**Hand-over after the visit to the hobby brand**

They sell model aircraft and small robot kits under their own name and have everything made under contract. They want a sub-micro digital servo for control surfaces and light joints, about 200,000 a year. It is a cheap product: cost comes right after fitting and working.

What they need:
- Class: 4.3 g. Kit designers will accept 5 g at most, lead and plug not counted.
- Stall torque 78.5 mN·m on 4.8 V and 88.3 mN·m on 6 V, so 0.8 kg on a 10 mm horn. Steady loads are about a third of that.
- Speed 750 deg/s. Travel 90 degrees each way from centre.
- A horn forced round by hand must not leave the servo lost.
- A jammed surface must not burn it out, in air of up to 40 °C.
- Outdoor use with dust and grass, no water.

What it must fit:
- Existing mounts: a cut-out of 20.3 x 8.5 mm, two screws 24 mm apart through 1.8 mm holes. There is 17.5 mm of room below the mounting face, with open space for the lead to leave, and 13 mm above it.
- Their horns: 20-tooth spline, 3.9 mm across, held by a 1.6 mm self-tapping screw.
- Receivers: three-way plug at 2.54 mm pitch for 0.64 mm square pins, 4.8 to 6 V, pulses of 1 to 2 ms, 50 a second.

The brand wants shoppers to see the works through the case, and wants space for a type label and a coloured dot. Its repair desk wants to replace stripped gears without breaking anything open.

The factory is a general contract maker of small electromechanical goods. It has a toolroom, presses, turning, plastics, electronics assembly and hand assembly lines, and buys motors, magnets, bearings, springs, cable, fasteners and print from the usual trade suppliers.

The designer's answer:

**What fits through the cut-out**

The mount decides most of this. A cut-out of 20.3 x 8.5 mm, with 0.3 mm of play, gives a body of 20 x 8.2 mm. With side walls of 1.05 mm, 6.1 mm is left inside, so the motor is 6 mm across. I choose a coreless one 10 mm long, which stalls at 0.5 mN·m and 0.65 A on 5 V and runs free at 55,000 rpm.

The motor stands upright at one end and the position sensor sits at the other, under the output. The control board lies beside the motor, near the base. Under the motor it would cost some 2 mm of height with its parts, and the 17.5 mm below the mounting face would be gone. Beside it, the body is 15.2 mm deep below the ears, and 15.65 mm with the screw heads.

All axes lie on the middle plane of the width. A case split lengthwise would cut through every bearing and pin seat, and the gear centres would depend on how two halves meet. So I stack three parts. A middle case carries a 1 mm deck, with the motor and sensor hung below it and the gears standing above it. A deep cup closes the bottom, and a top cover carries ears and output bearing. The deck lies 3.05 mm down in a well, so that part of the gear train stands below the mounting face.

**263 to 1 on two pins**

The motor gives about 0.45 mN·m on 4.8 V behind its bridge. To reach 78.5 mN·m at an assumed 68% efficiency I need 78.5 / (0.45 x 0.68) = 257 to 1.

Four stages would need about 4 to 1 each. No wheel can be much over 6.4 mm across, so the last pinion would have a pitch radius of 0.8 mm. With nine teeth of module 0.18, its roots would leave less than 0.15 mm round a 1 mm pin, under nearly 30 N. Five stages work: 8:45, 10:35, 8:24, 9:19 and 9:19, together 263 to 1.

The five centre distances add up to 19.5 mm, and I have 11.5 mm between motor and output. So the train zigzags between two pins. First and third gears run on one, second and fourth on the other, each wheel one level above the last with 0.2 mm between them. The third and fourth gears stand on the pinions below.

The modules grow from 0.125 to 0.3 and the face widths, but for the third, from 0.7 to 3.2 mm as the torque rises. At 88.3 mN·m the last mesh carries 88.3 / 2.68 mm base radius = 33 N. I estimate nominal root stresses of 66 to 81 MPa in the last three meshes and 27 to 39 MPa in the first two. The second, third, fourth and output gears are therefore PA6 with 30% glass, while the motor pinion and first gear are plain PA6.

Brass would be stronger. But the four intermediate gears weigh about 0.2 g in polyamide, and at over six times the density they would add 1 g, which takes the servo past 5 g.

At 200,000 a year the gears are moulded, each compound gear on a core pin so that bore and teeth come from one tool. This needs precision tooling: centres within 0.02 mm, bores and tips within 0.01 mm. Backlash of 0.03 to 0.04 mm a mesh covers that and the swelling of polyamide in room air.

**Holding the output**

The output gear, its journal and the horn spline are one moulding. A ball bearing of 4 x 7 mm would leave barely 0.5 mm of wall in a tower 8.1 mm across, and it costs money. I run the 3.96 mm journal in a plain 4 mm bore in the tower's roof. With mesh force and horn load in the same direction it carries about 28 N on 4 x 0.9 mm, or 8 MPa.

Below, the gear slides onto the potentiometer's shaft, whose bush is the lower bearing. A magnetic sensor would outlast a carbon track, but it needs a magnet, a chip and a separate lower bearing, so the potentiometer wins in a cheap servo. Only the flat of the shaft is a tight fit, by 0.02 mm, so the sensor follows without play.

A 57 degree lug on the gear and a 113 degree block in the tower leave 190 degrees, which is 5 degrees beyond the travel each way and inside the sensor's 210. At stall the lug presses with 88.3 / 2.4 mm = 37 N on about 1.05 mm², some 35 MPa. ABS stands that now and then, but not as a habit, so the controller has to keep off the stops.

The pin under the fourth gear is the hard-worked one. It spans 7.7 mm between deck and cover and takes 33 N from the output and about 18 N from the third gear. As point loads these bend it with 57 N·mm, nearly 600 MPa in a 1 mm pin, hence hardened steel. In bare ABS its upper seat would take about 34 N on 0.75 mm², or 45 MPa, which is around the yield. So a turned brass bush, 2 mm across and 0.75 mm long, is moulded into the cover round the pin. It brings the ABS down to 34 / (2 x 0.75) = 23 MPa, at the price of one more part to load into the mould.

**Current, heat and wires**

On 6 V the motor could draw 6 / 7.7 ohm = 0.78 A and overload the gears. The controller limits it to 0.65 A, which gives 0.5 x 263 x 0.68 = 89 mN·m. At that limit the winding loses over 3 W, so in a jam the current folds back to a loss of 0.35 W. At an estimated 110 K/W through the case, the can settles near 79 °C in 40 °C air. The current limit can't be what starts this. On 4.8 V a jam draws only 0.65 x 0.45 / 0.5 = 0.59 A, so it would never reach the limit and would go on heating the winding with some 2.6 W, which would burn it out. On 6 V a winding at 80 °C has 23% more resistance, draws 6 / 9.5 = 0.63 A and would slip under the limit too.

So the controller reckons the winding's loss as the current squared times the warm 9.5 ohm, and folds back once the average over 20 s passes 0.35 W. From rest, a jam on 4.8 V gets there in 0.35 x 20 / (0.59² x 9.5) = 2.1 s, or some 3 s with the winding already warm. The current then stays down until the output follows its command again.

The lead is bought with its plug. It leaves through a slot in the base, and a bead of epoxy over its solder joints takes the pull. Five thin inner wires are long enough to solder the board beside the case, then fold in.

**Moulding and putting it together**

The case parts are transparent ABS, tinted, so the gears show. They have 0.5 degrees of draft, and their seams are lapped along parts of the side walls, which locates the covers but doesn't seal them. The top cover's core forms the output bearing and one pin seat and holds the brass bush for the other, all in one piece of steel, because those three must line up.

The pins are pressed into the deck. The motor, with its pinion on, and the potentiometer are glued in from below. Then come the gears in order, with grease, and the top cover. The board goes in from below, trapped between ledges in the bottom cover and two legs of the middle case. Four 0.9 x 18 mm screws from the base clamp all three parts. The label and the dot are die-cut film.

For repair, the four screws come out and the gears lift off. The output gear has to be pushed back on with the sensor shaft's tail supported, so the dot is peeled back from the seam, the bottom cover comes off and the board is folded aside.

**Against the targets**

- Mass: met, about 4.3 g without lead and plug, against 5 g at most.
- Cut-out, ear holes, room: met. The body is 20 x 8.2 mm, or 20.05 x 8.25 mm over the films, with 15.65 of 17.5 mm used below the mounting face and 11.3 of 13 mm above. The ear holes are 1.8 mm wide and 24 mm apart. The brand has to confirm that its horn and screw head rise no more than 1.7 mm above the spline.
- Torque on 4.8 V: to be tested. I calculate 80 mN·m, a margin of 2% that rests on the assumed efficiency. If the test falls short, the ratio or the motor has to change.
- Torque on 6 V: to be tested. The motor side gives 89 mN·m. With root notches and thin rims counted, I estimate peaks of up to 107 MPa in the teeth, against about 110 for the moist material, and 23 MPa in the ABS round the upper pin's bush, about half its yield. But the 110 MPa holds at room temperature, and in 40 °C air the teeth have less, so they aren't shown to survive a stall there. Repeated stalls and knocks on the horn will wear this servo out. Wider faces or a stronger gear material must be worked out before release.
- Steady load at a third of stall: to be tested for life and heat at a third of the 4.8 V torque, missed at a third of the 6 V torque if it lasts. All these stresses fall to a third. A third of 78.5 mN·m takes 0.19 A and costs the warm winding 0.19² x 9.5 = 0.34 W, inside the 0.35 W allowed only if the gears reach the assumed 68%; at 67% it is over. A third of 88.3 mN·m takes 0.214 A and costs 0.214² x 9.5 = 0.44 W, so after some 16 s the fold-back brings 29 mN·m down to 26. Allowing that loss would put the can at 40 + 0.44 x 110 = 88 °C, near where ABS softens. A better heat path from the motor has still to be worked out, and the model doesn't have it.
- Speed: to be tested. 750 deg/s is 32,900 rpm at the motor, 66% of its free speed on 4.8 V behind the bridge, which leaves torque for acceleration.
- Travel and stops: met, 90 degrees each way with stops at 95.
- Horn forced round by hand: met for position between the stops, as the sensor sits on the output. Not shown at the stops: the ABS block yields at about 45 x 1.05 x 2.4 = 113 mN·m, or 11 N on a 10 mm horn, and a hand can push harder. The block needs more area or a harder face, which the model doesn't have yet. A hard twist can still strip teeth.
- Jammed surface: to be tested. The fold-back starts within some 3 s on either voltage and leaves the can at 40 + 0.35 x 110 = 79 °C, but the heat path is an estimate.
- Dust: seams lapped only in part, and no seals; to be tested. If grit reaches the gears, the laps have to run all round and the output needs a seal.
- Horn, plug and supply: met, with 20 teeth on 3.9 mm, a 1.35 mm hole for the 1.6 mm screw, three sockets at 2.54 mm for 0.64 mm pins, and electronics laid out for 4.8 to 6 V.
- Signal: to be tested, with the controller's program.
- Visible works, labels: met, with all three case parts clear, a label of 13.5 x 8.2 mm on one side only and a 7 mm dot.
- Repair: met for the four compound gears and the output gear. To be tested for the motor pinion, which is pressed onto a motor that is glued in.
- Cost: not costed. The precision gear tools are the largest risk.

One weakness has no target. Tooth gaps alone give about 1.1 degrees of play at the horn, and I expect 2 to 2.5 degrees with the bearings. The sensor sees it but can't remove it. It comes from plain bearings and moulded gears, and stays open: the brand has to say how much play its control surfaces allow, and if it is less, the backlash and bearing play must come down.

design.py (build123d, millimetres) builds the pieces and their assembly, and ends with product, the parts list, where each made piece names the folder of its shop programs. Its other words: bodies: what moves as one, the first standing still; joins: how the copies of a body hold; joints: a tree, each at 0 in the pose drawn; couples: gears, screws, belts and cables; cables: drawn only; order: each copy with the way it comes from, and how far; show: about six seconds of the product at work; in_place: wound, tied or threaded where it sits; yearly: how many are made in a year; spec: the ratings, loads, sizes and flows of such a product; drives: what moves each axis; tools: tool points with their payload. Part 1 of 2:

FILE: design.py
"""Sub-micro digital servo, 4.3 g: coreless motor, five polyamide spur stages, potentiometer and control board in a three-part case."""

from collections import namedtuple
from math import acos, atan2, cos, degrees, hypot, pi, radians, sin, sqrt, tan

from build123d import *


# The servo's own frame: x along the body, y across it, z from the base toward the spline.

# Case
LENGTH, WIDTH, HEIGHT = 20, 8.2, 19.3
BOTTOM_H, MIDDLE_H = 6.7, 8.5
SEAM = BOTTOM_H + MIDDLE_H
TOP_H = HEIGHT - SEAM
WELL_DEPTH, DECK_T = 3.05, 1  # the gear deck lies in a well of the middle case
DECK = SEAM - WELL_DEPTH
CORNER_R = 0.6
EDGE_R = 0.3
WALL, END_WALL = 1.05, 1.2
DRAFT = 0.5
SLOPE = tan(radians(DRAFT))
INNER_L, INNER_W = LENGTH - 2 * END_WALL, WIDTH - 2 * WALL
WAIST = SLOPE * MIDDLE_H  # a side: the middle case narrows by its draft toward the lower seam
INNER_R = 0.3
FIT = 0.05  # a side, between the case parts
LAP_T, LAP_H, LAP_L, LAP_X = 0.45, 0.5, 10.5, -1.75  # lapped lower seam
KEY_L, LIP_L = 1.2, 2.6  # lapped upper seam: two keys beside the last mesh and two lips at the motor locate the top cover
LEAD_IN = 0.15
GLUE_GAP = 0.02

# Case screws: 0.9 x 18 self-tapping, pan head
SCREW_D, SCREW_L, SCREW_HEAD_D, SCREW_HEAD_H = 0.9, 18, 1.7, 0.75
SCREW_X, SCREW_Y = 17.5, 5.6
SCREW_CLEAR_D, SCREW_PILOT_D, SCREW_PILOT_DEPTH = 1, 0.7, 3.3
SCREW_BOSS_R, WELL_BOSS_R = 1.05, 1.45  # the gear well has room for a full wall round each screw
RECESS, RECESS_DEPTH = 2.3, 0.3

# Top cover
EAR_SPAN, EAR_STRAIGHT, EAR_W, EAR_T, EAR_R = 27.8, 24, 7.8, 1, 1
EAR_HOLE_PITCH, EAR_HOLE_D = 24, 1.8
TOWER_D, TOWER_H = 8.1, 4.5
HUMP_W, HUMP_H = 5.8, 2.8
PIP_D, PIP_A_H, PIP_B_H = 1.6, 0.6, 0.2
EAR_BLEND, HUMP_BLEND, PIP_BLEND = 0.25, 0.4, 0.25
DIMPLE_D, DIMPLE_DEPTH, DIMPLE_AT = 1.9, 0.15, (2.7, -2.3)

# Gear train, motor to output; the pinion's shift and both addenda are in modules
# Teeth this fine need precision tools, wire-cut and tuned on trial shots: centres within 0.02, bores and tooth tips within 0.01
# Contact ratios are 1.27 to 1.4 as drawn, and about 1.2 with the bearings' play taken up
# The backlash takes up the centres' tolerance and the polyamide's swelling in room air, which is greatest in the unfilled first two gears
Stage = namedtuple("Stage", "module pinion wheel centres pressure_angle shift pinion_addendum wheel_addendum backlash")
STAGE_1 = Stage(0.125, 8, 45, 3.25, 25, 0.55, 0.75, 1.25, 0.04)
STAGE_2 = Stage(0.18, 10, 35, 4, 20, 0.3, 1, 0.85, 0.035)
STAGE_3 = Stage(0.25, 8, 24, 4, 25, 0.3, 0.9, 1.05, 0.03)
STAGE_4 = Stage(0.28, 9, 19, 4, 20, 0.4, 0.95, 1, 0.03)
STAGE_5 = Stage(0.3, 9, 19, 4.25, 20, 0.3, 1, 0.9, 0.03)
TIP_CLEARANCE = 0.06
FLANK_RUN_OUT = 0.2  # modules of roll by which the involute goes on below the mate's reach

# Axes
OUTPUT_X = -5.8
PIN_A_X = OUTPUT_X + STAGE_5.centres
PIN_B_X = PIN_A_X + STAGE_2.centres
MOTOR_X = PIN_B_X + STAGE_1.centres
TRAVEL, OVERTRAVEL = 90, 5  # each way from centre; the stops lie beyond the commanded travel

# Gear stack: gears 1 and 3 run on pin B, 2 and 4 on pin A, each wheel a level above the one before; an upper gear stands on the pinion below it
RUN_PLAY, END_PLAY, WHEEL_GAP = 0.02, 0.1, 0.2
PRESS = 0.985  # a press bore, as a share of its pin
PAD_D, PAD_H = 1.8, 0.15
COLLAR_D, COLLAR_H = 2.8, 0.05  # at the foot of the second gear's pinion, whose thin rim it helps to fill
FACE_1, FACE_2, FACE_3, FACE_4, FACE_5 = 0.7, 1, 0.9, 1.9, 3.2
GATE_AT = 1.7  # a compound gear's gate lies in a well, clear of what runs past it; the output gear's on a rib, where nothing does
GATE_WELL_D, GATE_WELL_DEPTH, GATE_RIB_W = 0.7, 0.1, 1
LEVEL_1 = DECK + PAD_H
LEVEL_2 = LEVEL_1 + FACE_1 + WHEEL_GAP
LEVEL_3 = LEVEL_2 + FACE_2 + WHEEL_GAP
LEVEL_4 = LEVEL_3 + FACE_3 + WHEEL_GAP
LEVEL_5 = LEVEL_4 + FACE_4 + WHEEL_GAP
SEAT_B_FACE = LEVEL_4 + FACE_4 + END_PLAY
HUMP_CEILING = LEVEL_5 + FACE_5 + END_PLAY
TOWER_TOP = HEIGHT + TOWER_H
TOWER_CEILING = TOWER_TOP - WALL
GEAR_1_ROOM_R, WHEEL_ROOM_R, TOWER_ROOM_R, LUG_ROOM_R = 2.95, 3.3, 3.2, 2.85  # the walls stand about 0.1 clear of the wheels

# Gear pins, hardened: A ISO 8734, B DIN 6325; their depths count from the deck
PIN_A_D, PIN_A_L, PIN_A_DEPTH = 1, 10, 0.3
PIN_B_D, PIN_B_L, PIN_B_DEPTH = 0.8, 7, 0.6
SEAT_B_D, PLINTH_W = 2, 3.6
BUSH_A_D, BUSH_A_L = 2, 0.75  # brass, moulded into the top cover round pin A's upper end, where bare ABS would yield
SEAT_PLAY = 0.01  # a seat that centres; each pin is shut in between two blind holes

# Output gear: 3.9 mm 20-tooth sub-micro horn spline
SPLINE_D, SPLINE_ROOT_D, SPLINE_TEETH, SPLINE_L = 3.9, 3.5, 20, 2.7
BEARING_D, JOURNAL_PLAY = 4, 0.04
JOURNAL_D = BEARING_D - JOURNAL_PLAY
HORN_HOLE_D, HORN_HOLE_DEPTH = 1.35, 8  # for a 1.6 self-tapping horn screw; it goes on down to core out the wheel
LUG_R, LUG_ANGLE = 2.73, 3 * 360 / STAGE_5.wheel
STOP_R = JOURNAL_D / 2 + 0.12
OUTPUT_HUB_D, OUTPUT_HUB_L = 2.5, LEVEL_5 - LEVEL_3  # reaches down past the fourth wheel and stands on the potentiometer's bush
KEY_NIP = 0.02  # the hub slides on the sensor's shaft and only its flat is this tight, so that the sensor follows without play

# Coreless motor 6 x 10
MOTOR_D, MOTOR_L, MOTOR_EDGE_R = 6, 10, 0.4
MOTOR_CAP_D, MOTOR_CAP_DEPTH, MOTOR_NOTCH_W = 5, 0.4, 1.2
MOTOR_SHAFT_D, MOTOR_SHAFT_OUT, MOTOR_SHAFT_IN = 0.7, 0.8, 7
KNURL_D, KNURL_ROOT_D, KNURL_TEETH, KNURL_L = 0.74, 0.66, 10, 0.6
MOTOR_FRONT = DECK - DECK_T
MOTOR_REAR = MOTOR_FRONT - MOTOR_L
MOTOR_GRIP = 3  # length of the glued seat, which centres the can; the bore opens out below it
PINION_L, PINION_HUB_D, PINION_HUB_L, PINION_BORE_D, PINION_BORE_L = 1.85, 2.1, 0.85, 0.68, 0.7
PINION_HOLE_D = 2.6

# Potentiometer: its bush is the output's lower bearing
POT_D, POT_H, POT_FLAT = 5.8, 2.6, 2.5
POT_BUSH_D, POT_BUSH_H = 1.8, LEVEL_3 - MOTOR_FRONT
POT_SHAFT_D, POT_SHAFT_FLAT, POT_KEY_L = 1, 0.3, 1.3
POT_ROTOR_D, POT_ROTOR_T, POT_ROTOR_DEPTH = 4, 0.6, 1
POT_TAG_X, POT_TAG_PITCH, POT_TAG_W, POT_TAG_T, POT_TAG_L = 1.9, 1.3, 0.6, 0.2, 1.2
POT_SEAT_H = 2.4
UNIT_PLAY = 0.05  # inside the motor and the potentiometer

# Control board, trapped between the cover's ledges and two legs of the middle case
BOARD_L, BOARD_W, BOARD_T, BOARD_R, BOARD_X = 10.2, 5.8, 0.6, 0.5, -2.6
BOARD_UNDER = 3.6
BOARD_TOP = BOARD_UNDER + BOARD_T
LEAD_PAD_X, LEAD_PAD_PITCH = -3.4, 0.95
SENSOR_PAD_X, SENSOR_PAD_Y, SENSOR_PAD_PITCH = -3, 2, 1.1
MOTOR_PAD_X, MOTOR_PAD_PITCH = 4.15, 1.2
WIRE_HOLE_D = 0.45
BOARD_GRIP, LEDGE_L, FENCE_L, BOARD_PLAY = 0.5, 1.2, 0.8, 0.1
LEG_X, LEG_L, LEG_T = -2, 1.3, 1.25

# Inner wires: flying leads 18 to 23 long, folded in over and under the board
WIRE_D, WIRE_BEND_R, WIRE_GAP = 0.4, 1.2, 0.05
WIRE_TURN = 2 * WIRE_BEND_R + WIRE_GAP  # across a hairpin
SENSOR_LOOP_X, SENSOR_LOOP_TOP, MOTOR_LOOP_X = 1.1, 10.4, -4.5

# Lead: 32 AWG ribbon, out through a notch in the base
LEAD_D = 0.7
LEAD_X = -8.8
LEAD_BEND_R = 2.2
SLOT_W, TONGUE_END = 2.4, 2.7
BEAD_L, BEAD_W, BEAD_H = 1.8, 3.1, 1.1  # adhesive over the solder joints takes the lead's pull
# Its middle wire as it lies: x, y, z, the wires' spacing, and the ribbon's twist
LEAD_RUN = [(LEAD_X, 3.5, 4.1, 0.7, 50), (-8.2, 9, 3.8, 0.7, 42), (-7.7, 14, 3.2, 0.7, 32), (-7.6, 22, 2.1, 0.7, 25), (-7.5, 32, 1.1, 0.7, 20),
            (-3, 43, 1, 0.7, 50), (9, 48, 1.1, 0.7, 95), (21, 43, 1.1, 0.7, 140), (25.1, 32, 1.1, 0.7, 175), (25, 20, 1.2, 0.7, 180),
            (25, 9, 1.2, 0.8, 180), (25.1, 2, 1.2, 1.1, 180), (24.8, -2.5, 1.3, 1.6, 180)]

# Labels, blank
FILM_T = 0.05
LABEL_L, LABEL_H, LABEL_X, LABEL_R = 13.5, 8.2, 0.75, 0.2
STICKER_D, STICKER_Z = 7, 3.6

# JR servo plug, 3 sockets at 2.54 for 0.64 square pins
PLUG_PITCH, PLUG_PIN = 2.54, 0.64
PLUG_L, PLUG_T, PLUG_NOSE_L, PLUG_NOSE_W, PLUG_GRIP_W, PLUG_EDGE = 14, 2.6, 8.8, 7.6, 8.1, 0.25
PLUG_MOUTH, PLUG_ENTRY, PLUG_MOUTH_DEPTH, PLUG_FRONT_T = 1.4, 0.9, 0.3, 0.7
CHANNEL_W, CHANNEL_H = 1.9, 1.7
WINDOW_FROM, LATCH_TIP, LATCH_ROOT, LATCH_W, LATCH_DROP = 3.4, 5.6, 8, 1.5, 0.3
SOCKET_W, SOCKET_H, BAND_W, BAND_L, CONTACT_T = 1.4, 1.3, 1.7, 1.2, 0.15
CRIMP_D, CRIMP_FROM, CRIMP_TO = 1.2, 8.5, 12
PLUG_BEVEL, PLUG_MARK_D, PLUG_MARK_DEPTH, PLUG_MARK_AT = 0.3, 2, 0.05, (-2.2, 11.3)
PLUG_AT, PLUG_YAW = (23.5, -20.3, PLUG_T / 2), -2

UP = (Align.CENTER, Align.CENTER, Align.MIN)
DOWN = (Align.CENTER, Align.CENTER, Align.MAX)


def level(z):
    return Plane.XY.offset(z)


def polar(radius, angle):
    return radius * cos(angle), radius * sin(angle)


def drafted(outline, z, height):
    """The outline at z, drawn up or down by height and narrowing by the mould's draft."""
    way = (0, 0, 1 if height > 0 else -1)
    prisms = []
    for face in outline.faces():
        with BuildPart() as prism:
            extrude(level(z) * face, abs(height), dir=way)
            draft(prism.faces() - prism.faces().filter_by(Plane.XY), Plane((0, 0, z), z_dir=way), DRAFT)
        prisms.append(prism.part)
    return prisms


def lead_in(diameter, size=LEAD_IN):
    """Countersinks the mouth of a hole that opens downward."""
    Cone(diameter / 2 + size, diameter / 2, size, align=UP, mode=Mode.SUBTRACT)


def gate_well():
    """Sinks the well round a pin gate into a face that looks downward."""
    Cone(GATE_WELL_D / 2, GATE_WELL_D / 2 - GATE_WELL_DEPTH, GATE_WELL_DEPTH, align=UP, mode=Mode.SUBTRACT)


def involute(angle):
    return tan(angle) - angle


def ratio(stage):
    return stage.wheel / stage.pinion


def gears_of(stage):
    """Teeth, shift, base radius and tip radius of the pinion and of the wheel, which takes the shift that the centre distance leaves."""
    alpha, teeth = radians(stage.pressure_angle), stage.pinion + stage.wheel
    working = acos(stage.module * teeth / 2 * cos(alpha) / stage.centres)
    wheel_shift = (involute(working) - involute(alpha)) * teeth / (2 * tan(alpha)) - stage.shift
    return [(count, shift, stage.module * count / 2 * cos(alpha), stage.module * (count / 2 + shift + addendum))
            for count, shift, addendum in ((stage.pinion, stage.shift, stage.pinion_addendum), (stage.wheel, wheel_shift, stage.wheel_addendum))]


def gear_outline(stage, gear, mate):
    """Involute spur teeth, the first one centred on +x; each root leaves its flanks on their tangents, outside the path of the mate's tips."""
    (teeth, shift, base_r, tip_r), (*_, mate_base_r, mate_tip_r) = gear, mate
    alpha, step = radians(stage.pressure_angle), 2 * pi / teeth
    root_r = stage.centres - mate_tip_r - TIP_CLEARANCE
    first_contact = sqrt(stage.centres ** 2 - (base_r + mate_base_r) ** 2) - sqrt(mate_tip_r ** 2 - mate_base_r ** 2)
    foot_roll, tip_roll = max(0, first_contact - FLANK_RUN_OUT * stage.module), sqrt(tip_r ** 2 - base_r ** 2)

    def half_gap(roll):
        return (pi / 2 - 2 * shift * tan(alpha) + stage.backlash / 2 / stage.module) / teeth - involute(alpha) + involute(atan2(roll, base_r))

    rolls = [foot_roll + (tip_roll - foot_roll) * sqrt(k / 4) for k in range(5)]
    foot_x, foot_y = polar(hypot(base_r, foot_roll), half_gap(foot_roll))
    corner_y = foot_y - (foot_x - root_r) * tan(half_gap(foot_roll) + atan2(foot_roll, base_r))
    with BuildLine() as gap:
        for side in (1, -1):
            flank = Spline(*[polar(hypot(base_r, roll), side * half_gap(roll)) for roll in rolls])
            Bezier(flank @ 0, (root_r, side * corner_y), (root_r, 0))
        Line(polar(tip_r, half_gap(tip_roll)), polar(tip_r, step - half_gap(tip_roll)))
    with BuildSketch() as outline:
        make_face([turn * edge for turn in PolarLocations(0, teeth, degrees(step / 2)) for edge in gap.edges()])
    return outline.sketch


def pinion_outline(stage):
    return gear_outline(stage, *gears_of(stage))


def wheel_outline(stage):
    return gear_outline(stage, *reversed(gears_of(stage)))


def sector(inner_r, outer_r, middle, angle):
    """A piece of a ring, so many degrees wide about its middle."""
    rays = [radians(middle + k * angle / 2) for k in (-1, 0, 1)]
    with BuildSketch() as ring:
        with BuildLine():
            inner = ThreePointArc(*[polar(inner_r, a) for a in rays])
            outer = ThreePointArc(*[polar(outer_r, a) for a in rays])
            Line(inner @ 0, outer @ 0)
            Line(inner @ 1, outer @ 1)
        make_face()
    return ring.sketch


def flatted(diameter, flat):
    """A circle with one flat, that far from the centre on +x."""
    with BuildSketch() as outline:
        Circle(diameter / 2)
        with Locations((flat, 0)):
            Rectangle(diameter, diameter, align=(Align.MIN, Align.CENTER), mode=Mode.SUBTRACT)
    return outline.sketch


def case_outline():
    with BuildSketch() as outline:
        RectangleRounded(LENGTH, WIDTH, CORNER_R)
    return outline.sketch


def room_outline(boss_r=SCREW_BOSS_R):
    """The inside of a case part, between its walls and the four screw bosses."""
    with BuildSketch() as room:
        Rectangle(INNER_L, INNER_W)
        with GridLocations(SCREW_X, SCREW_Y, 2, 2):
            Circle(boss_r, mode=Mode.SUBTRACT)
        fillet(room.vertices(), INNER_R)
    return room.sketch


def lap_outline(grow=0):
    """The lower seam's lap: the inner part of both side walls, as far as the motor."""
    with BuildSketch() as lap:
        with Locations((LAP_X, 0)), GridLocations(0, INNER_W + LAP_T, 1, 2):
            Rectangle(LAP_L + 2 * grow, LAP_T + 2 * grow)
    return lap.sketch


def lip_outline(grow=0, lip_grow=0):
    """The upper seam's lap: the keys fit on their ends and outer faces, the lips on their outer faces only."""
    with BuildSketch() as lips:
        for x, length in (((OUTPUT_X + PIN_A_X) / 2, KEY_L + 2 * grow), (MOTOR_X, LIP_L + 2 * lip_grow)):
            with Locations((x, 0)), GridLocations(0, INNER_W + LAP_T, 1, 2):
                Rectangle(length, LAP_T + 2 * grow)
    return lips.sketch


def slot_outline():
    """The lead's slot through the end wall and into the base."""
    with BuildSketch() as slot:
        with Locations((LEAD_X + LEAD_D / 2 + 0.15, 0)):
            RectangleRounded(3, SLOT_W, INNER_R, align=(Align.MAX, Align.CENTER))
    return slot.sketch


def ear_outline():
    """Both mounting ears, as one plate with arched ends."""
    with BuildSketch() as ears:
        with BuildLine():
            right, left = [ThreePointArc((side * EAR_STRAIGHT / 2, -EAR_W / 2), (side * EAR_SPAN / 2, 0), (side * EAR_STRAIGHT / 2, EAR_W / 2)) for side in (1, -1)]
            Line(left @ 0, right @ 0)
            Line(left @ 1, right @ 1)
        make_face()
        fillet(ears.vertices(), EAR_R)
    return ears.sketch


def hump_outline(width):
    with BuildSketch() as hump:
        with Locations(((OUTPUT_X + PIN_A_X) / 2, 0)):
            SlotCenterToCenter(PIN_A_X - OUTPUT_X, width)
    return hump.sketch


def wiring_room_outline():
    """The middle case's inside, round-ended at the potentiometer, less the motor's seat and the ribs of the board's legs."""
    with BuildSketch() as room:
        with Locations((OUTPUT_X / 2, 0)):
            SlotCenterToCenter(-OUTPUT_X, INNER_W - 2 * WAIST)
        Rectangle(INNER_L / 2, INNER_W - 2 * WAIST, align=(Align.MIN, Align.CENTER))
        with Locations((MOTOR_X, 0)):
            Circle(MOTOR_D / 2 + WALL, mode=Mode.SUBTRACT)
        with Locations((MOTOR_X - MOTOR_D / 2 - INNER_R, 0)):
            Rectangle(LENGTH, WIDTH, align=(Align.MIN, Align.CENTER), mode=Mode.SUBTRACT)
        fillet(room.vertices().group_by(Axis.X)[-1], INNER_R)
        with Locations((LEG_X, 0)), GridLocations(0, INNER_W, 1, 2):
            Rectangle(LEG_L, 2 * LEG_T, mode=Mode.SUBTRACT)
    return room.sketch


def gear_room_outline():
    """The top cover's inside, from the output axis to the motor end."""
    with BuildSketch() as room:
        add(room_outline())
        split(bisect_by=Plane.YZ.offset(OUTPUT_X), keep=Keep.TOP)
    return room.sketch


def pot_seat_outline():
    """The block under the deck that takes the potentiometer."""
    with BuildSketch() as seat:
        with Locations((LEG_X, 0)):
            Rectangle(LEG_X + (LENGTH - WALL) / 2, WIDTH - WALL, align=(Align.MAX, Align.CENTER))
    return seat.sketch


def leg_outline(inset=0):
    with BuildSketch() as legs:
        with Locations((LEG_X, 0)), GridLocations(0, INNER_W - LEG_T, 1, 2):
            Rectangle(LEG_L - 2 * inset, LEG_T - 2 * inset)
    return legs.sketch


def tongue_outline():
    with BuildSketch() as tongue:
        with Locations((-INNER_L / 2, 0)):
            Rectangle(END_WALL - WAIST, SLOT_W - 2 * FIT, align=(Align.MAX, Align.CENTER))
    return tongue.sketch


def make_bottom_cover():
    """z = 0 is the base."""
    with BuildPart() as cover:
        add(drafted(case_outline(), BOTTOM_H, -BOTTOM_H))
        fillet(cover.edges().group_by(Axis.Z)[0], EDGE_R / 2)
        add(drafted(room_outline(), BOTTOM_H, WALL - BOTTOM_H), mode=Mode.SUBTRACT)
        extrude(level(BOTTOM_H) * lap_outline(FIT), -LAP_H - 2 * FIT, mode=Mode.SUBTRACT)
        with Locations((MOTOR_X, 0, BOTTOM_H)):
            Cone(MOTOR_D / 2 + 2 * FIT, MOTOR_D / 2 + 2 * FIT + SLOPE * (BOTTOM_H - WALL), BOTTOM_H - WALL, align=DOWN, mode=Mode.SUBTRACT)
        # Ledges under the board's corners, and fences at its ends
        with BuildSketch(level(WALL)):
            with Locations((BOARD_X, 0)), GridLocations(BOARD_L - LEDGE_L + FENCE_L, BOARD_W, 2, 2):
                Rectangle(LEDGE_L + FENCE_L, 2 * BOARD_GRIP)
        extrude(amount=BOARD_UNDER - WALL)
        with BuildSketch(level(BOARD_UNDER)):
            with Locations((BOARD_X, 0)), GridLocations(BOARD_L + FENCE_L + BOARD_PLAY, BOARD_W, 2, 2):
                Rectangle(FENCE_L - BOARD_PLAY, 2 * BOARD_GRIP)
        extrude(amount=BOARD_T - BOARD_PLAY)
        # Screw holes, with a recess for each head
        with BuildSketch():
            with GridLocations(LENGTH, WIDTH, 2, 2):
                RectangleRounded(2 * RECESS, 2 * RECESS, RECESS / 2)
        extrude(amount=RECESS_DEPTH, mode=Mode.SUBTRACT)
        with Locations((0, 0, BOTTOM_H)), GridLocations(SCREW_X, SCREW_Y, 2, 2):
            Hole(SCREW_CLEAR_D / 2)
        add(drafted(slot_outline(), BOTTOM_H, -BOTTOM_H), mode=Mode.SUBTRACT)
    return cover.part


def make_middle_case():
    """z = 0 is the lower seam."""
    deck = DECK - BOTTOM_H
    under_deck = deck - DECK_T
    seat_mouth = under_deck - POT_SEAT_H
    with BuildPart() as case:
        add(drafted(case_outline(), MIDDLE_H, -MIDDLE_H))
        add(drafted(wiring_room_outline(), 0, under_deck), mode=Mode.SUBTRACT)
        add(drafted(pot_seat_outline(), under_deck, -POT_SEAT_H))
        # Gear well, widened round the second and third wheels
        add(drafted(room_outline(WELL_BOSS_R), MIDDLE_H, -WELL_DEPTH), mode=Mode.SUBTRACT)
        for x, wheel in ((PIN_A_X, LEVEL_2), (PIN_B_X, LEVEL_3)):
            relief = SEAM - wheel + WHEEL_GAP
            with Locations((x, 0, MIDDLE_H)):
                Cone(WHEEL_ROOM_R - SLOPE * relief, WHEEL_ROOM_R, relief, align=DOWN, mode=Mode.SUBTRACT)
        # Deck: a plinth round the potentiometer's bush and pin A, clear of the first wheel, and a thrust face and press hole for each pin
        with BuildSketch(level(deck)):
            add(hump_outline(PLINTH_W))
            with Locations((PIN_B_X, 0)):
                Circle(GEAR_1_ROOM_R, mode=Mode.SUBTRACT)
        extrude(amount=LEVEL_2 - WHEEL_GAP - DECK)
        for x, high, diameter, depth in ((PIN_A_X, LEVEL_2 - DECK, PIN_A_D, PIN_A_DEPTH), (PIN_B_X, PAD_H, PIN_B_D, PIN_B_DEPTH)):
            with Locations((x, 0, deck)):
                Cylinder(PAD_D / 2, high, align=UP)
            with Locations((x, 0, deck + high)):
                CounterSinkHole(PRESS * diameter / 2, 0.6 * diameter, depth + high, 90)
        # Motor bore: a glued seat under the deck, opening out toward the seam
        with BuildSketch(Plane.XZ.move(Pos(MOTOR_X, 0, 0))):
            seat_r = (MOTOR_D + GLUE_GAP) / 2
            mouth_r = seat_r + SLOPE * (under_deck - MOTOR_GRIP)
            Polygon((0, 0), (mouth_r + LEAD_IN, 0), (mouth_r, 2 * LEAD_IN), (seat_r, under_deck - MOTOR_GRIP), (seat_r, under_deck - EDGE_R), (seat_r - EDGE_R, under_deck),
                    (PINION_HOLE_D / 2, under_deck), (PINION_HOLE_D / 2, deck), (0, deck), align=None)
        revolve(axis=Axis((MOTOR_X, 0, 0), (0, 0, 1)), mode=Mode.SUBTRACT)
        # Potentiometer seat, keyed by its flat
        extrude(Pos(OUTPUT_X, 0, seat_mouth) * flatted(POT_D + 2 * GLUE_GAP, POT_FLAT + GLUE_GAP), POT_SEAT_H, mode=Mode.SUBTRACT)
        with Locations((OUTPUT_X, 0, under_deck)):
            lead_in(POT_BUSH_D + SEAT_PLAY)
        with Locations((OUTPUT_X, 0, MIDDLE_H)):
            Hole((POT_BUSH_D + SEAT_PLAY) / 2)
        # Laps of both seams, legs that hold the board down, and the tongue that closes the lead's slot
        extrude(level(MIDDLE_H) * lip_outline(), LAP_H)
        chamfer(case.edges().group_by(Axis.Z)[-1], LEAD_IN)
        extrude(lap_outline(), -LAP_H)
        extrude(leg_outline(), -LAP_H)
        add(drafted(leg_outline(FIT), -LAP_H, BOARD_TOP + BOARD_PLAY - BOTTOM_H + LAP_H))
        chamfer(case.edges().group_by(Axis.Z)[0], EDGE_R)
        add(drafted(tongue_outline(), 0, TONGUE_END - BOTTOM_H))
        with GridLocations(SCREW_X, SCREW_Y, 2, 2):
            Cone(SCREW_CLEAR_D / 2, SCREW_CLEAR_D / 2 + WAIST, MIDDLE_H, align=UP, mode=Mode.SUBTRACT)
    return case.part


def domed_pip():
    """The pip over pin A, with a rounded rim and a cove at its foot."""
    radius = PIP_D / 2
    with BuildPart() as pip:
        with BuildSketch(Plane.XZ) as section:
            Polygon((0, -FIT), (radius + 2 * PIP_BLEND, -FIT), (radius + 2 * PIP_BLEND, 0), (radius, 0), (radius, PIP_A_H), (0, PIP_A_H), align=None)
            fillet(section.vertices().group_by(Axis.X)[1], PIP_BLEND)
        revolve(axis=Axis.Z)
    return pip.part


def make_top_cover():
    """z = 0 is the upper seam."""
    ceiling, hump_top, hump_ceiling = TOP_H - WALL, TOP_H + HUMP_H, HUMP_CEILING - SEAM
    with BuildPart() as cover:
        add(drafted(case_outline(), 0, TOP_H))
        fillet(cover.edges().group_by(Axis.Z)[-1], EDGE_R / 2)
        add(drafted(ear_outline(), 0, EAR_T))
        fillet(cover.edges(Select.NEW).filter_by_position(Axis.Z, EAR_T - FIT, EAR_T + FIT), EAR_BLEND)
        with Locations((0, 0, EAR_T)), GridLocations(EAR_HOLE_PITCH, 0, 2, 1):
            Hole(EAR_HOLE_D / 2)
        # Hump over pin A, blended into the step and into the tower over the output gear
        add(drafted(hump_outline(HUMP_W), TOP_H, HUMP_H))
        fillet(cover.faces().filter_by(Plane.XY).sort_by(Axis.Z)[-2].inner_wires()[0].edges(), HUMP_BLEND)
        fillet(cover.edges().group_by(Axis.Z)[-1], EDGE_R)
        with Locations((OUTPUT_X, 0, ceiling)):
            Cone(TOWER_D / 2, TOWER_D / 2 - SLOPE * (TOWER_H + WALL), TOWER_H + WALL, align=UP)
        fillet(cover.edges(Select.NEW).filter_by_position(Axis.Z, TOP_H + HUMP_BLEND, hump_top + FIT), HUMP_BLEND)
        fillet(cover.edges().group_by(Axis.Z)[-1], EDGE_R)
        # A pip over each pin, and a dimple in the step
        with Locations((PIN_A_X, 0, hump_top)):
            add(domed_pip())
        with Locations((PIN_B_X, 0, TOP_H)):
            Cone(PIP_D / 2, PIP_D / 2 - 0.1, PIP_B_H, align=UP)
        with Locations((*DIMPLE_AT, TOP_H)):
            Cone(DIMPLE_D / 2 - DIMPLE_DEPTH, DIMPLE_D / 2, DIMPLE_DEPTH, align=DOWN, mode=Mode.SUBTRACT)
        # Gear room, with the seat of pin B hanging into it
        add(drafted(gear_room_outline(), 0, ceiling), mode=Mode.SUBTRACT)
        with Locations((PIN_B_X, 0, ceiling)):
            Cone(SEAT_B_D / 2 - FIT, SEAT_B_D / 2, HEIGHT - WALL - SEAT_B_FACE, align=DOWN)
        for x, radius, start, end in ((PIN_B_X, WHEEL_ROOM_R, SEAM, LEVEL_4 + END_PLAY), (OUTPUT_X, TOWER_ROOM_R, SEAM, HUMP_CEILING), (OUTPUT_X, LUG_ROOM_R, HUMP_CEILING, TOWER_CEILING)):
            with Locations((x, 0, start - SEAM)):
                Cone(radius + SLOPE * (end - start), radius, end - start, align=UP, mode=Mode.SUBTRACT)
        add(drafted(hump_outline(HUMP_W - 2 * WALL), ceiling, hump_ceiling - ceiling), mode=Mode.SUBTRACT)
        extrude(lip_outline(SEAT_PLAY / 2, FIT), LAP_H + 2 * FIT, mode=Mode.SUBTRACT)
        # The block whose two ends stop the output gear's lug, and whose underside takes a pull on the horn
        stop_angle = 360 - 2 * (TRAVEL + OVERTRAVEL) - LUG_ANGLE
        extrude(Pos(OUTPUT_X, 0, hump_ceiling) * sector(STOP_R, TOWER_ROOM_R - 0.1, 0, stop_angle), TOWER_CEILING - HUMP_CEILING, dir=(0, 0, 1))
        # Output bearing, pin seats and screw pilots
        with Locations((OUTPUT_X, 0, TOWER_TOP - SEAM)):
            Hole(BEARING_D / 2, WALL)
        with Locations((OUTPUT_X, 0, TOWER_CEILING - SEAM)):
            lead_in(BEARING_D)
        for x, diameter, mouth, end in ((PIN_A_X, PIN_A_D, HUMP_CEILING, PIN_A_L - PIN_A_DEPTH), (PIN_B_X, PIN_B_D, SEAT_B_FACE, PIN_B_L - PIN_B_DEPTH)):
            with Locations((x, 0, mouth - SEAM)):
                add(dowel_pin(diameter + SEAT_PLAY, DECK + end + END_PLAY - mouth), mode=Mode.SUBTRACT)
                lead_in(diameter + SEAT_PLAY, diameter / 10)
        # Pin A's brass bush is moulded in, and the plastic shrinks onto it
        with Locations((PIN_A_X, 0, hump_ceiling)):
            Cylinder(PRESS * BUSH_A_D / 2, BUSH_A_L, align=UP, mode=Mode.SUBTRACT)
        with GridLocations(SCREW_X, SCREW_Y, 2, 2):
            Cylinder(SCREW_PILOT_D / 2, SCREW_PILOT_DEPTH, align=UP, mode=Mode.SUBTRACT)
            lead_in(SCREW_PILOT_D)
    return cover.part


def compound_gear(wheel_stage, face, pinion_stage, height, pin_d, collar=False):
    """A wheel on z = 0 with the next stage's pinion standing on it, up to height; its gate lies on -x, so that the fronts meet in a tooth and not in a root."""
    bore = pin_d + RUN_PLAY
    with BuildPart() as gear:
        extrude(wheel_outline(wheel_stage), face)
        extrude(level(face) * pinion_outline(pinion_stage), height - face)
        if collar:
            Cylinder(COLLAR_D / 2, face + COLLAR_H, align=UP)
        with Locations((0, 0, height)):
            Hole(bore / 2)
        lead_in(bore, FIT)
        with Locations((-GATE_AT, 0, 0)):
            gate_well()
    return gear.part


def make_gear_1():
    return compound_gear(STAGE_1, FACE_1, STAGE_2, LEVEL_3 - LEVEL_1, PIN_B_D)


def make_gear_2():
    return compound_gear(STAGE_2, FACE_2, STAGE_3, LEVEL_4 - LEVEL_2, PIN_A_D, collar=True)


def make_gear_3():
    return compound_gear(STAGE_3, FACE_3, STAGE_4, SEAT_B_FACE - END_PLAY - LEVEL_3, PIN_B_D)


def make_gear_4():
    return compound_gear(STAGE_4, FACE_4, STAGE_5, HUMP_CEILING - END_PLAY - LEVEL_4, PIN_A_D)


def make_motor_pinion():
    with BuildPart() as pinion:
        Cylinder(PINION_HUB_D / 2, PINION_HUB_L, align=UP)
        extrude(level(PINION_HUB_L) * pinion_outline(STAGE_1), PINION_L - PINION_HUB_L)
        Cylinder(PINION_BORE_D / 2, PINION_BORE_L, align=UP, mode=Mode.SUBTRACT)
        lead_in(PINION_BORE_D, 0.05)
    return pinion.part


def make_output_gear():
    """z = 0 is the underside of its teeth."""
    lug, journal = TOWER_CEILING - END_PLAY - LEVEL_5, TOWER_TOP - LEVEL_5
    tip = journal + SPLINE_L
    with BuildPart() as gear:
        extrude(wheel_outline(STAGE_5), FACE_5)
        Cylinder(JOURNAL_D / 2, journal, align=UP)
        add(drafted(sector(SPLINE_ROOT_D / 2, LUG_R, 180, LUG_ANGLE), 0, lug))
        with BuildSketch(mode=Mode.PRIVATE) as spline:
            step = 2 * pi / SPLINE_TEETH
            tooth = ((SPLINE_ROOT_D, -0.4), (SPLINE_D, -0.12), (SPLINE_D, 0.12), (SPLINE_ROOT_D, 0.4))
            Polygon(*[polar(d / 2, (k + share) * step) for k in range(SPLINE_TEETH) for d, share in tooth], align=None)
        add(drafted(spline.sketch, journal, SPLINE_L))
        # Lead-in for the horn, and the hole for its screw
        with BuildSketch(Plane.XZ):
            Polygon((SPLINE_D / 2 - LEAD_IN, tip), (SPLINE_D / 2 + LEAD_IN, tip - 2 * LEAD_IN), (SPLINE_D / 2 + LEAD_IN, tip), align=None)
        revolve(axis=Axis.Z, mode=Mode.SUBTRACT)
        with Locations((0, 0, tip)):
            CounterSinkHole(HORN_HOLE_D / 2, HORN_HOLE_D / 2 + LEAD_IN, HORN_HOLE_DEPTH, 90)
        # A rib below the lug carries the gate, away from the hub's thrust face
        with BuildSketch(mode=Mode.PRIVATE) as rib:
            with Locations((-GATE_AT / 2, 0)):
                SlotCenterToCenter(GATE_AT, GATE_RIB_W)
        add(drafted(rib.sketch, 0, -OUTPUT_HUB_L))
        # Hub with a D bore for the potentiometer's shaft; its mouth is chamfered, and turns the shaft onto the flat
        Cone(OUTPUT_HUB_D / 2 - SLOPE * OUTPUT_HUB_L, OUTPUT_HUB_D / 2, OUTPUT_HUB_L, align=DOWN)
        extrude(level(-OUTPUT_HUB_L) * flatted(POT_SHAFT_D + SEAT_PLAY, POT_SHAFT_FLAT - KEY_NIP), POT_KEY_L + END_PLAY, mode=Mode.SUBTRACT)
        chamfer(gear.faces().sort_by(Axis.Z)[0].inner_wires()[0].edges(), LEAD_IN)
    return gear.part


def make_board():
    with BuildPart() as board:
        with BuildSketch():
            RectangleRounded(BOARD_L, BOARD_W, BOARD_R)
            with Locations((SENSOR_PAD_X, SENSOR_PAD_Y)), GridLocations(SENSOR_PAD_PITCH, 0, 3, 1):
                Circle(WIRE_HOLE_D / 2, mode=Mode.SUBTRACT)
            with Locations((MOTOR_PAD_X, 0)), GridLocations(0, MOTOR_PAD_PITCH, 1, 2):
                Circle(WIRE_HOLE_D / 2, mode=Mode.SUBTRACT)
        extrude(amount=BOARD_T)
    return board.part


def make_bead():
    """x = 0 is the middle of the lead's pads, z = 0 the board's underside."""
    with BuildPart() as bead:
        Box(BEAD_L, BEAD_W, BEAD_H, align=DOWN)
        fillet(bead.edges() - bead.edges().group_by(Axis.Z)[-1], BEAD_H / 3)
        with BuildSketch(Plane.YZ):
            with GridLocations(LEAD_PAD_PITCH, 0, 3, 1):
                SlotOverall(2 * LEAD_D, LEAD_D, rotation=90)
        extrude(amount=-BEAD_L / 2, mode=Mode.SUBTRACT)
    return bead.part


def make_label():
    with BuildPart() as label:
        with BuildSketch():
            RectangleRounded(LABEL_L, LABEL_H, LABEL_R)
        extrude(amount=FILM_T)
    return label.part


def make_sticker():
    with BuildPart() as sticker:
        Cylinder(STICKER_D / 2, FILM_T, align=UP)
    return sticker.part


def make_motor_can():
    """z = 0 is the front face."""
    with BuildPart() as can:
        Cylinder(MOTOR_D / 2, MOTOR_L, align=DOWN)
        fillet(can.edges().group_by(Axis.Z)[-1], MOTOR_EDGE_R)
        # Rear cap, with the notch that lets both leads out sideways
        with Locations((0, 0, -MOTOR_L)):
            Cylinder(MOTOR_CAP_D / 2, MOTOR_CAP_DEPTH, align=UP, mode=Mode.SUBTRACT)
            Box(MOTOR_D, MOTOR_NOTCH_W, MOTOR_CAP_DEPTH, align=(Align.MAX, Align.CENTER, Align.MIN), mode=Mode.SUBTRACT)
        Hole((MOTOR_SHAFT_D + RUN_PLAY) / 2, MOTOR_SHAFT_IN + UNIT_PLAY)
    return can.part


def make_motor_shaft():
    with BuildPart() as shaft:
        with Locations((0, 0, -MOTOR_SHAFT_IN)):
            Cylinder(MOTOR_SHAFT_D / 2, MOTOR_SHAFT_IN + MOTOR_SHAFT_OUT - KNURL_L, align=UP)
        with BuildSketch(level(MOTOR_SHAFT_OUT - KNURL_L)):
            Polygon(*[polar((KNURL_ROOT_D if k % 2 else KNURL_D) / 2, k * pi / KNURL_TEETH) for k in range(2 * KNURL_TEETH)], align=None)
        extrude(amount=KNURL_L)
    return shaft.part


def make_pot_body():
    """z = 0 is the face that bears on the deck."""
    with BuildPart() as body:
        extrude(flatted(POT_D, POT_FLAT), -POT_H)
        chamfer(body.edges().group_by(Axis.Z)[-1], LEAD_IN)
        Cylinder(POT_BUSH_D / 2, POT_BUSH_H, align=UP)
        with Locations((POT_TAG_X, 0, -POT_H)), GridLocations(0, POT_TAG_PITCH, 1, 3):
            Box(POT_TAG_T, POT_TAG_W, POT_TAG_L, align=DOWN)
        with Locations((0, 0, UNIT_PLAY - POT_ROTOR_DEPTH)):
            Cylinder(POT_ROTOR_D / 2 + 0.1, POT_ROTOR_T + 2 * UNIT_PLAY, align=DOWN, mode=Mode.SUBTRACT)
        with Locations((0, 0, POT_BUSH_H)):
            Hole((POT_SHAFT_D + RUN_PLAY) / 2)
    return body.part


def make_pot_shaft():
    with BuildPart() as shaft:
        with Locations((0, 0, -POT_H)):
            Cylinder(POT_SHAFT_D / 2, POT_H + POT_BUSH_H, align=UP)
        extrude(level(POT_BUSH_H) * flatted(POT_SHAFT_D, POT_SHAFT_FLAT), POT_KEY_L)
        chamfer(shaft.edges().group_by(Axis.Z)[-1], FIT)
        with Locations((0, 0, -POT_ROTOR_DEPTH)):
            Cylinder(POT_ROTOR_D / 2, POT_ROTOR_T, align=DOWN)
    return shaft.part


def dowel_pin(diameter, length):
    with BuildPart() as pin:
        Cylinder(diameter / 2, length, align=UP)
        chamfer(pin.edges().filter_by(GeomType.CIRCLE), diameter / 10)
    return pin.part


def make_pin_a():
    return dowel_pin(PIN_A_D, PIN_A_L)


def make_pin_b():
    return dowel_pin(PIN_B_D, PIN_B_L)


def make_pin_bush():
    """z = 0 is the mouth, flush with the hump's ceiling."""
    bore = PIN_A_D + SEAT_PLAY
    with BuildPart() as bush:
        Cylinder(BUSH_A_D / 2, BUSH_A_L, align=UP)
        with Locations((0, 0, BUSH_A_L)):
            Hole(bore / 2)
        lead_in(bore, PIN_A_D / 10)
    return bush.part


def make_screw():
    with BuildPart() as screw:
        Cylinder(SCREW_HEAD_D / 2, SCREW_HEAD_H, align=UP)
        fillet(screw.edges().group_by(Axis.Z)[-1], SCREW_HEAD_H / 2)
        Cylinder(SCREW_D / 2, SCREW_L, align=DOWN)
        chamfer(screw.edges().group_by(Axis.Z)[0], 0.8 * SCREW_D, 0.4 * SCREW_D, reference=screw.faces().filter_by(GeomType.CYLINDER).sort_by(Axis.Z)[0])
        with BuildSketch(level(SCREW_HEAD_H)):
            for turn in (0, 90):
                Rectangle(0.55 * SCREW_HEAD_D, 0.14 * SCREW_HEAD_D, rotation=turn)
        extrude(amount=-SCREW_HEAD_H / 2, mode=Mode.SUBTRACT)
    return screw.part


def along_plug(y):
    """A cross-section of the plug, that far behind its nose, facing the lead."""
    return Plane((0, y, 0), x_dir=(-1, 0, 0), z_dir=(0, 1, 0))


def make_plug_housing():
    """The nose lies on y = 0, the latches on top."""
    with BuildPart() as plug:
        with BuildSketch(level(-PLUG_T / 2)) as plan:
            Rectangle(PLUG_NOSE_W, PLUG_L, align=(Align.CENTER, Align.MIN))
            with Locations((0, PLUG_L)):
                Rectangle(PLUG_GRIP_W, PLUG_L - PLUG_NOSE_L, align=(Align.CENTER, Align.MAX))
            ends = plan.vertices().group_by(Axis.Y)
            fillet(ends[0] + ends[-1], PLUG_EDGE)
        extrude(amount=PLUG_T)
        # The bevels under the nose that key it in the receiver, and an ejector's mark on the grip
        with BuildSketch(along_plug(0)):
            with Locations((0, -PLUG_T / 2)), GridLocations(PLUG_NOSE_W, 0, 2, 1):
                RegularPolygon(PLUG_BEVEL, 4)
        extrude(amount=PLUG_NOSE_L, mode=Mode.SUBTRACT)
        with Locations((*PLUG_MARK_AT, PLUG_T / 2)):
            Hole(PLUG_MARK_D / 2, PLUG_MARK_DEPTH)
        with BuildSketch(along_plug(PLUG_FRONT_T)):
            with GridLocations(PLUG_PITCH, 0, 3, 1):
                Rectangle(CHANNEL_W, CHANNEL_H)
        extrude(amount=PLUG_L, mode=Mode.SUBTRACT)
        with BuildSketch(along_plug(0)):
            with GridLocations(PLUG_PITCH, 0, 3, 1):
                Rectangle(PLUG_ENTRY, PLUG_ENTRY)
        extrude(amount=PLUG_FRONT_T, mode=Mode.SUBTRACT)
        with BuildSketch(along_plug(0)):
            with GridLocations(PLUG_PITCH, 0, 3, 1):
                Rectangle(PLUG_MOUTH, PLUG_MOUTH)
        extrude(amount=PLUG_MOUTH_DEPTH, taper=degrees(atan2((PLUG_MOUTH - PLUG_ENTRY) / 2, PLUG_MOUTH_DEPTH)), mode=Mode.SUBTRACT)
        # A window over each contact, with a latch reaching into it
        with Locations((0, WINDOW_FROM, PLUG_T / 2)):
            with GridLocations(PLUG_PITCH, 0, 3, 1):
                Box(CHANNEL_W, LATCH_ROOT - WINDOW_FROM, PLUG_T / 2, align=(Align.CENTER, Align.MIN, Align.MAX), mode=Mode.SUBTRACT)
            Box(2 * PLUG_PITCH, LATCH_ROOT - WINDOW_FROM, LATCH_DROP, align=(Align.CENTER, Align.MIN, Align.MAX), mode=Mode.SUBTRACT)
        for x in (-PLUG_PITCH, 0, PLUG_PITCH):
            with BuildSketch(Plane.YZ.offset(x)):
                Polygon((LATCH_TIP, CHANNEL_H / 2 - LATCH_DROP), (LATCH_ROOT, CHANNEL_H / 2), (LATCH_ROOT, PLUG_T / 2), (LATCH_TIP, PLUG_T / 2 - FIT), align=None)
            extrude(amount=LATCH_W / 2, both=True)
    return plug.part


def make_plug_contact():
    """In the plug's frame: spring socket, the band that the latch catches, and the crimp."""
    band_from = LATCH_TIP - BAND_L
    with BuildPart() as contact:
        with BuildSketch(along_plug(PLUG_FRONT_T)):
            RectangleRounded(SOCKET_W, SOCKET_H, 2 * CONTACT_T)
        extrude(amount=band_from - PLUG_FRONT_T)
        with BuildSketch(along_plug(band_from)):
            RectangleRounded(BAND_W, CHANNEL_H, 2 * CONTACT_T)
        extrude(amount=BAND_L)
        with BuildSketch(along_plug(PLUG_FRONT_T)):
            Rectangle(PLUG_PIN, SOCKET_H - 2 * CONTACT_T)
        extrude(amount=LATCH_TIP - PLUG_FRONT_T, mode=Mode.SUBTRACT)
        with Locations((0, PLUG_FRONT_T, 0)):
            Box(2 * CONTACT_T, band_from - PLUG_FRONT_T, SOCKET_H, align=(Align.CENTER, Align.MIN, Align.MIN), mode=Mode.SUBTRACT)
        with Locations((0, LATCH_TIP, -SOCKET_H / 2)):
            Box(CRIMP_D, CRIMP_TO - LATCH_TIP, CONTACT_T, align=(Align.CENTER, Align.MIN, Align.MIN))
        with BuildSketch(along_plug(CRIMP_FROM)):
            Circle(CRIMP_D / 2)
            Circle(LEAD_D / 2, mode=Mode.SUBTRACT)
        extrude(amount=CRIMP_TO - CRIMP_FROM)
    return contact.part


def meshing(stage, wheel_angle, bearing):
    """The angle at which a stage's pinion meshes with its wheel; bearing: where it lies, seen from the wheel."""
    return bearing + 180 - (180 - (bearing - wheel_angle) * stage.wheel % 360) / stage.pinion


GEAR_4_ANGLE = meshing(STAGE_5, 0, 0)
GEAR_3_ANGLE = meshing(STAGE_4, GEAR_4_ANGLE, 0)
GEAR_2_ANGLE = meshing(STAGE_3, GEAR_3_ANGLE, 180)
GEAR_1_ANGLE = meshing(STAGE_2, GEAR_2_ANGLE, 0)
MOTOR_ANGLE = meshing(STAGE_1, GEAR_1_ANGLE, 0)

SERVO = Location((0, 0, WIDTH / 2), (90, 0, 0))
PLUG = Location(PLUG_AT, (0, 0, PLUG_YAW))
SHAFT_WAY = [0, -1, 0]
BASE_WAY = [0, 1, 0]
OVER = Rot(180, 0, 0)


def on_axis(x, z, angle=0):
    return SERVO * Pos(x, 0, z) * Rot(0, 0, angle)

if __name__ == "__main__":
    screw, contact = make_screw(), make_plug_contact()
    assembly = Compound(children=[
        on_axis(0, BOTTOM_H) * make_middle_case(),  # Middle case-1
        on_axis(0, 0) * make_bottom_cover(),  # Bottom cover-1
        on_axis(0, SEAM) * make_top_cover(),  # Top cover-1
        on_axis(PIN_A_X, HUMP_CEILING) * make_pin_bush(),  # Pin bush-1
        *[on_axis(0, RECESS_DEPTH) * corner * OVER * screw for corner in GridLocations(SCREW_X, SCREW_Y, 2, 2)],  # Case screw
        on_axis(PIN_A_X, DECK - PIN_A_DEPTH) * make_pin_a(),  # Gear pin A-1
        on_axis(PIN_B_X, DECK - PIN_B_DEPTH) * make_pin_b(),  # Gear pin B-1
        on_axis(MOTOR_X, MOTOR_FRONT) * make_motor_can(),  # Motor can-1
        on_axis(MOTOR_X, MOTOR_FRONT) * make_motor_shaft(),  # Motor shaft-1
        on_axis(MOTOR_X, MOTOR_FRONT + MOTOR_SHAFT_OUT - PINION_BORE_L, MOTOR_ANGLE) * make_motor_pinion(),  # Motor pinion-1
        on_axis(PIN_B_X, LEVEL_1, GEAR_1_ANGLE) * make_gear_1(),  # First gear-1
        on_axis(PIN_A_X, LEVEL_2, GEAR_2_ANGLE) * make_gear_2(),  # Second gear-1
        on_axis(PIN_B_X, LEVEL_3, GEAR_3_ANGLE) * make_gear_3(),  # Third gear-1
        on_axis(PIN_A_X, LEVEL_4, GEAR_4_ANGLE) * make_gear_4(),  # Fourth gear-1
        on_axis(OUTPUT_X, LEVEL_5) * make_output_gear(),  # Output gear-1
        on_axis(OUTPUT_X, MOTOR_FRONT) * make_pot_body(),  # Potentiometer body-1
        on_axis(OUTPUT_X, MOTOR_FRONT) * make_pot_shaft(),  # Potentiometer shaft-1
        on_axis(BOARD_X, BOARD_UNDER) * make_board(),  # Control board-1
        on_axis(BOARD_X + LEAD_PAD_X, BOARD_UNDER) * make_bead(),  # Strain relief bead-1
        SERVO * Pos(LABEL_X, (WIDTH - WAIST) / 2, BOTTOM_H + MIDDLE_H / 2) * Rot(-90 - DRAFT, 0, 0) * make_label(),  # Label-1
        SERVO * Pos(LENGTH / 2 - SLOPE * (BOTTOM_H - STICKER_Z), 0, STICKER_Z) * Rot(0, 90 + DRAFT, 0) * make_sticker(),  # Sticker-1
        PLUG * make_plug_housing(),  # Plug housing-1
        *[PLUG * way * contact for way in GridLocations(PLUG_PITCH, 0, 3, 1)],  # Plug contact
    ])


def spot(x, y, z):
    """A point of the servo's own frame, as the product lies."""
    return list((SERVO * Pos(x, y, z)).position)


def hinge(name, x, z, **more):
    return {"name": name, "type": "hinge", "on": "case", "moves": name, "at": spot(x, 0, z), "axis": SHAFT_WAY, **more}


def mesh(pinion_joint, wheel_joint, stage, pinion, wheel):
    return {"follows": pinion_joint, "drive": wheel_joint, "ratio": -ratio(stage), "between": [pinion, wheel]}


def put(*copies, way=SHAFT_WAY, travel=15):
    return {"put": list(copies), "from": way, "travel": travel}


def inside(point, way):
    return ["case", spot(*point), list(Vector(spot(*way)) - SERVO.position)]


def lead_wire(side, colour):
    """From its pad under the board, out through the base and round to its contact; side: -1 ground, 0 supply, 1 signal."""
    high = BOARD_UNDER - LEAD_D / 2
    through = [
        inside((BOARD_X + LEAD_PAD_X, side * LEAD_PAD_PITCH, high), (-1, 0, 0)),
        inside((LEAD_X + LEAD_BEND_R, side * LEAD_PAD_PITCH, high), (-1, 0, 0)),
        inside((LEAD_X, side * LEAD_D, high - LEAD_BEND_R), (0, 0, -1)),
    ]
    crimp = [(PLUG * Pos(side * PLUG_PITCH, y, 0)).position for y in (CRIMP_TO + 0.5, CRIMP_FROM)]
    middle = [Vector(through[-1][1]), *[Vector(row[:3]) for row in LEAD_RUN], (PLUG * Pos(0, PLUG_L, 0)).position]
    run = [middle[0]]
    for before, here, after, (*_, spacing, twist) in zip(middle, middle[1:], middle[2:], LEAD_RUN):
        right = (after - before).cross(Vector(0, 0, 1)).normalized()
        run.append(here + (right * cos(radians(twist)) + Vector(0, 0, sin(radians(twist)))) * side * spacing)
    run.append(crimp[0])
    through += [["case", list(here), list((after - before).normalized())] for before, here, after in zip(run, run[1:], run[2:])]
    through += [["case", list(point), list((crimp[1] - crimp[0]).normalized())] for point in crimp]
    return {"d": LEAD_D, "finish": f"{colour} plastic", "through": through}


def folded_wire(colour, *corners):
    """An inner wire through these corners, each of them rounded."""
    with BuildLine() as way:
        FilletPolyline(*corners, radius=WIRE_BEND_R)
    edges = way.wire().order_edges()
    stations = [(edge, 0) for edge in edges] + [(edges[-1], 1)]
    return {"d": WIRE_D, "finish": f"{colour} plastic", "through": [inside(edge @ share, edge % share) for edge, share in stations]}


def sensor_wire(side, hole, colour):
    """From a tag of the potentiometer, in a loop beside the motor, back over the board and down into its hole; the wiper's crosses over its neighbour."""
    x, y, z = OUTPUT_X + POT_TAG_X, side * POT_TAG_PITCH, MOTOR_FRONT - POT_H - POT_TAG_L
    dip, back, rise = z - WIRE_TURN / 2, BOARD_TOP + WIRE_TURN / 2, SENSOR_LOOP_X - WIRE_TURN
    end = BOARD_X + SENSOR_PAD_X + hole * SENSOR_PAD_PITCH, SENSOR_PAD_Y
    return folded_wire(colour, (x, y, z), (x, y, dip), (rise, y, dip), (rise, y, SENSOR_LOOP_TOP), (SENSOR_LOOP_X, y, SENSOR_LOOP_TOP), (SENSOR_LOOP_X, y, back),
                       (x + (side + 1) * WIRE_BEND_R / 2, y, back), (*end, back if side else back + 2 * WIRE_D), (*end, BOARD_TOP))


def motor_wire(side, colour):
    """From the motor's rear cap, in a hairpin on the floor under the board, and up into its hole."""
    out, back, z = side * (WIRE_D + WIRE_GAP) / 2, side * ((WIRE_D + WIRE_GAP) / 2 + WIRE_TURN), MOTOR_REAR + WIRE_D / 2
    end = BOARD_X + MOTOR_PAD_X, side * MOTOR_PAD_PITCH / 2
    return folded_wire(colour, (MOTOR_X - MOTOR_CAP_D / 4, out, z), (MOTOR_LOOP_X, out, z), (MOTOR_LOOP_X, back, z), (MOTOR_LOOP_X + WIRE_TURN, back, z),
                       (*end, z + 1.5 * WIRE_D), (*end, BOARD_UNDER))


STALL_AT_4_8_V, STALL_AT_6_V = 0.0785, 0.0883  # N m: 0.8 and 0.9 kgf cm
HORN_R = 10
CASE_FINISH = "clear #3f5788 plastic"
MOTOR = "coreless motor 6 x 10, knurled shaft 0.7, flying leads, 5 V 0.77 W, 55000 rpm, stall 0.5 mN m at 0.65 A"
POT = "servo potentiometer 5.8 mm, 5k linear, 210 deg, stainless D shaft 1"
LEAD = "servo lead 32 AWG with JR plug, 3 sockets at 2.54, 6 V 2 A"
SCREWS = [f"Case screw-{n}" for n in (1, 2, 3, 4)]
CONTACTS = [f"Plug contact-{n}" for n in (1, 2, 3)]

product = {
    "name": "Sub-micro digital servo, 4.3 g",
    "yearly": 200000,
    "pieces": {
        # The case is the transparent grade of ABS, MABS, tinted blue
        "Middle case": {"folder": "middle_case", "material": "ABS", "finish": CASE_FINISH},
        "Bottom cover": {"folder": "bottom_cover", "material": "ABS", "finish": CASE_FINISH},
        "Top cover": {"folder": "top_cover", "material": "ABS", "finish": CASE_FINISH},
        "Pin bush": {"folder": "pin_bush", "material": "brass"},
        "Motor pinion": {"folder": "motor_pinion", "material": "PA6", "finish": "white plastic"},
        "First gear": {"folder": "gear_1", "material": "PA6", "finish": "white plastic"},
        # At the current limit the roots of the last three meshes bear 66 to 81 MPa nominal, so these four are glass-filled; those of the first two, 27 to 39
        "Second gear": {"folder": "gear_2", "material": "PA6-GF30", "finish": "white plastic"},
        "Third gear": {"folder": "gear_3", "material": "PA6-GF30", "finish": "white plastic"},
        "Fourth gear": {"folder": "gear_4", "material": "PA6-GF30", "finish": "white plastic"},
        "Output gear": {"folder": "output_gear", "material": "PA6-GF30", "finish": "white plastic"},
        "Control board": {"folder": "board", "material": "FR4"},
        "Label": {"folder": "label", "material": "PET", "finish": "#26262a plastic"},
        "Sticker": {"folder": "sticker", "material": "PET", "finish": "#1cb45a plastic"},
        "Case screw": {"bought": "TAPPING 0.9x18", "finish": "nickel"},
        "Gear pin A": {"bought": "hardened dowel pin 1 m6 x 10, steel, ISO 8734", "material": "bearing steel 100Cr6", "finish": "steel", "grams": 0.06},
        "Gear pin B": {"bought": "hardened dowel pin 0.8 m6 x 7, steel, DIN 6325", "material": "bearing steel 100Cr6", "finish": "steel", "grams": 0.03},
        "Motor can": {"bought": MOTOR, "material": "steel, nickel plated", "finish": "nickel", "grams": 1.17},
        "Motor shaft": {"bought": MOTOR, "material": "stainless steel", "finish": "steel", "grams": 0.03},
        "Potentiometer body": {"bought": POT, "material": "PBT-GF30", "finish": "black plastic", "grams": 0.13},
        "Potentiometer shaft": {"bought": POT, "material": "stainless steel 303", "finish": "steel", "grams": 0.1},
        "Strain relief bead": {"bought": "epoxy resin adhesive, two-part", "material": "resin", "finish": "#d8d2b8 plastic", "grams": 0.005},
        "Plug housing": {"bought": LEAD, "material": "PA6", "finish": "#2a2a2e plastic", "grams": 0.17},
        "Plug contact": {"bought": LEAD, "material": "phosphor bronze", "finish": "gold", "grams": 0.05},
    },
    "bodies": {
        "case": ["Middle case-1"],
        "output": ["Output gear-1", "Potentiometer shaft-1"],
        "fourth gear": ["Fourth gear-1"],
        "third gear": ["Third gear-1"],
        "second gear": ["Second gear-1"],
        "first gear": ["First gear-1"],
        "rotor": ["Motor shaft-1", "Motor pinion-1"],
    },
    "joins": [
        ["Gear pin A-1", "Middle case-1", "press"],
        ["Gear pin B-1", "Middle case-1", "press"],
        ["Motor can-1", "Middle case-1", "glue"],
        ["Potentiometer body-1", "Middle case-1", "glue"],
        ["Motor pinion-1", "Motor shaft-1", "press"],
        ["Pin bush-1", "Top cover-1", "press"],  # moulded in: the cover shrinks onto it
        ["Output gear-1", "Potentiometer shaft-1", "press"],  # a thumb's push against the shaft's supported tail, tight on the flat only; the cover keeps it on
        ["Strain relief bead-1", "Control board-1", "glue"],
        ["Label-1", "Middle case-1", "glue"],  # both labels are self-adhesive film
        ["Sticker-1", "Bottom cover-1", "glue"],  # its rim also laps the middle case by 0.4
    ],
    "joints": [
        hinge("output", OUTPUT_X, TOWER_CEILING, range=[-TRAVEL, TRAVEL]),
        hinge("fourth gear", PIN_A_X, LEVEL_4),
        hinge("third gear", PIN_B_X, LEVEL_3),
        hinge("second gear", PIN_A_X, LEVEL_2),
        hinge("first gear", PIN_B_X, LEVEL_1),
        hinge("rotor", MOTOR_X, MOTOR_FRONT),
    ],
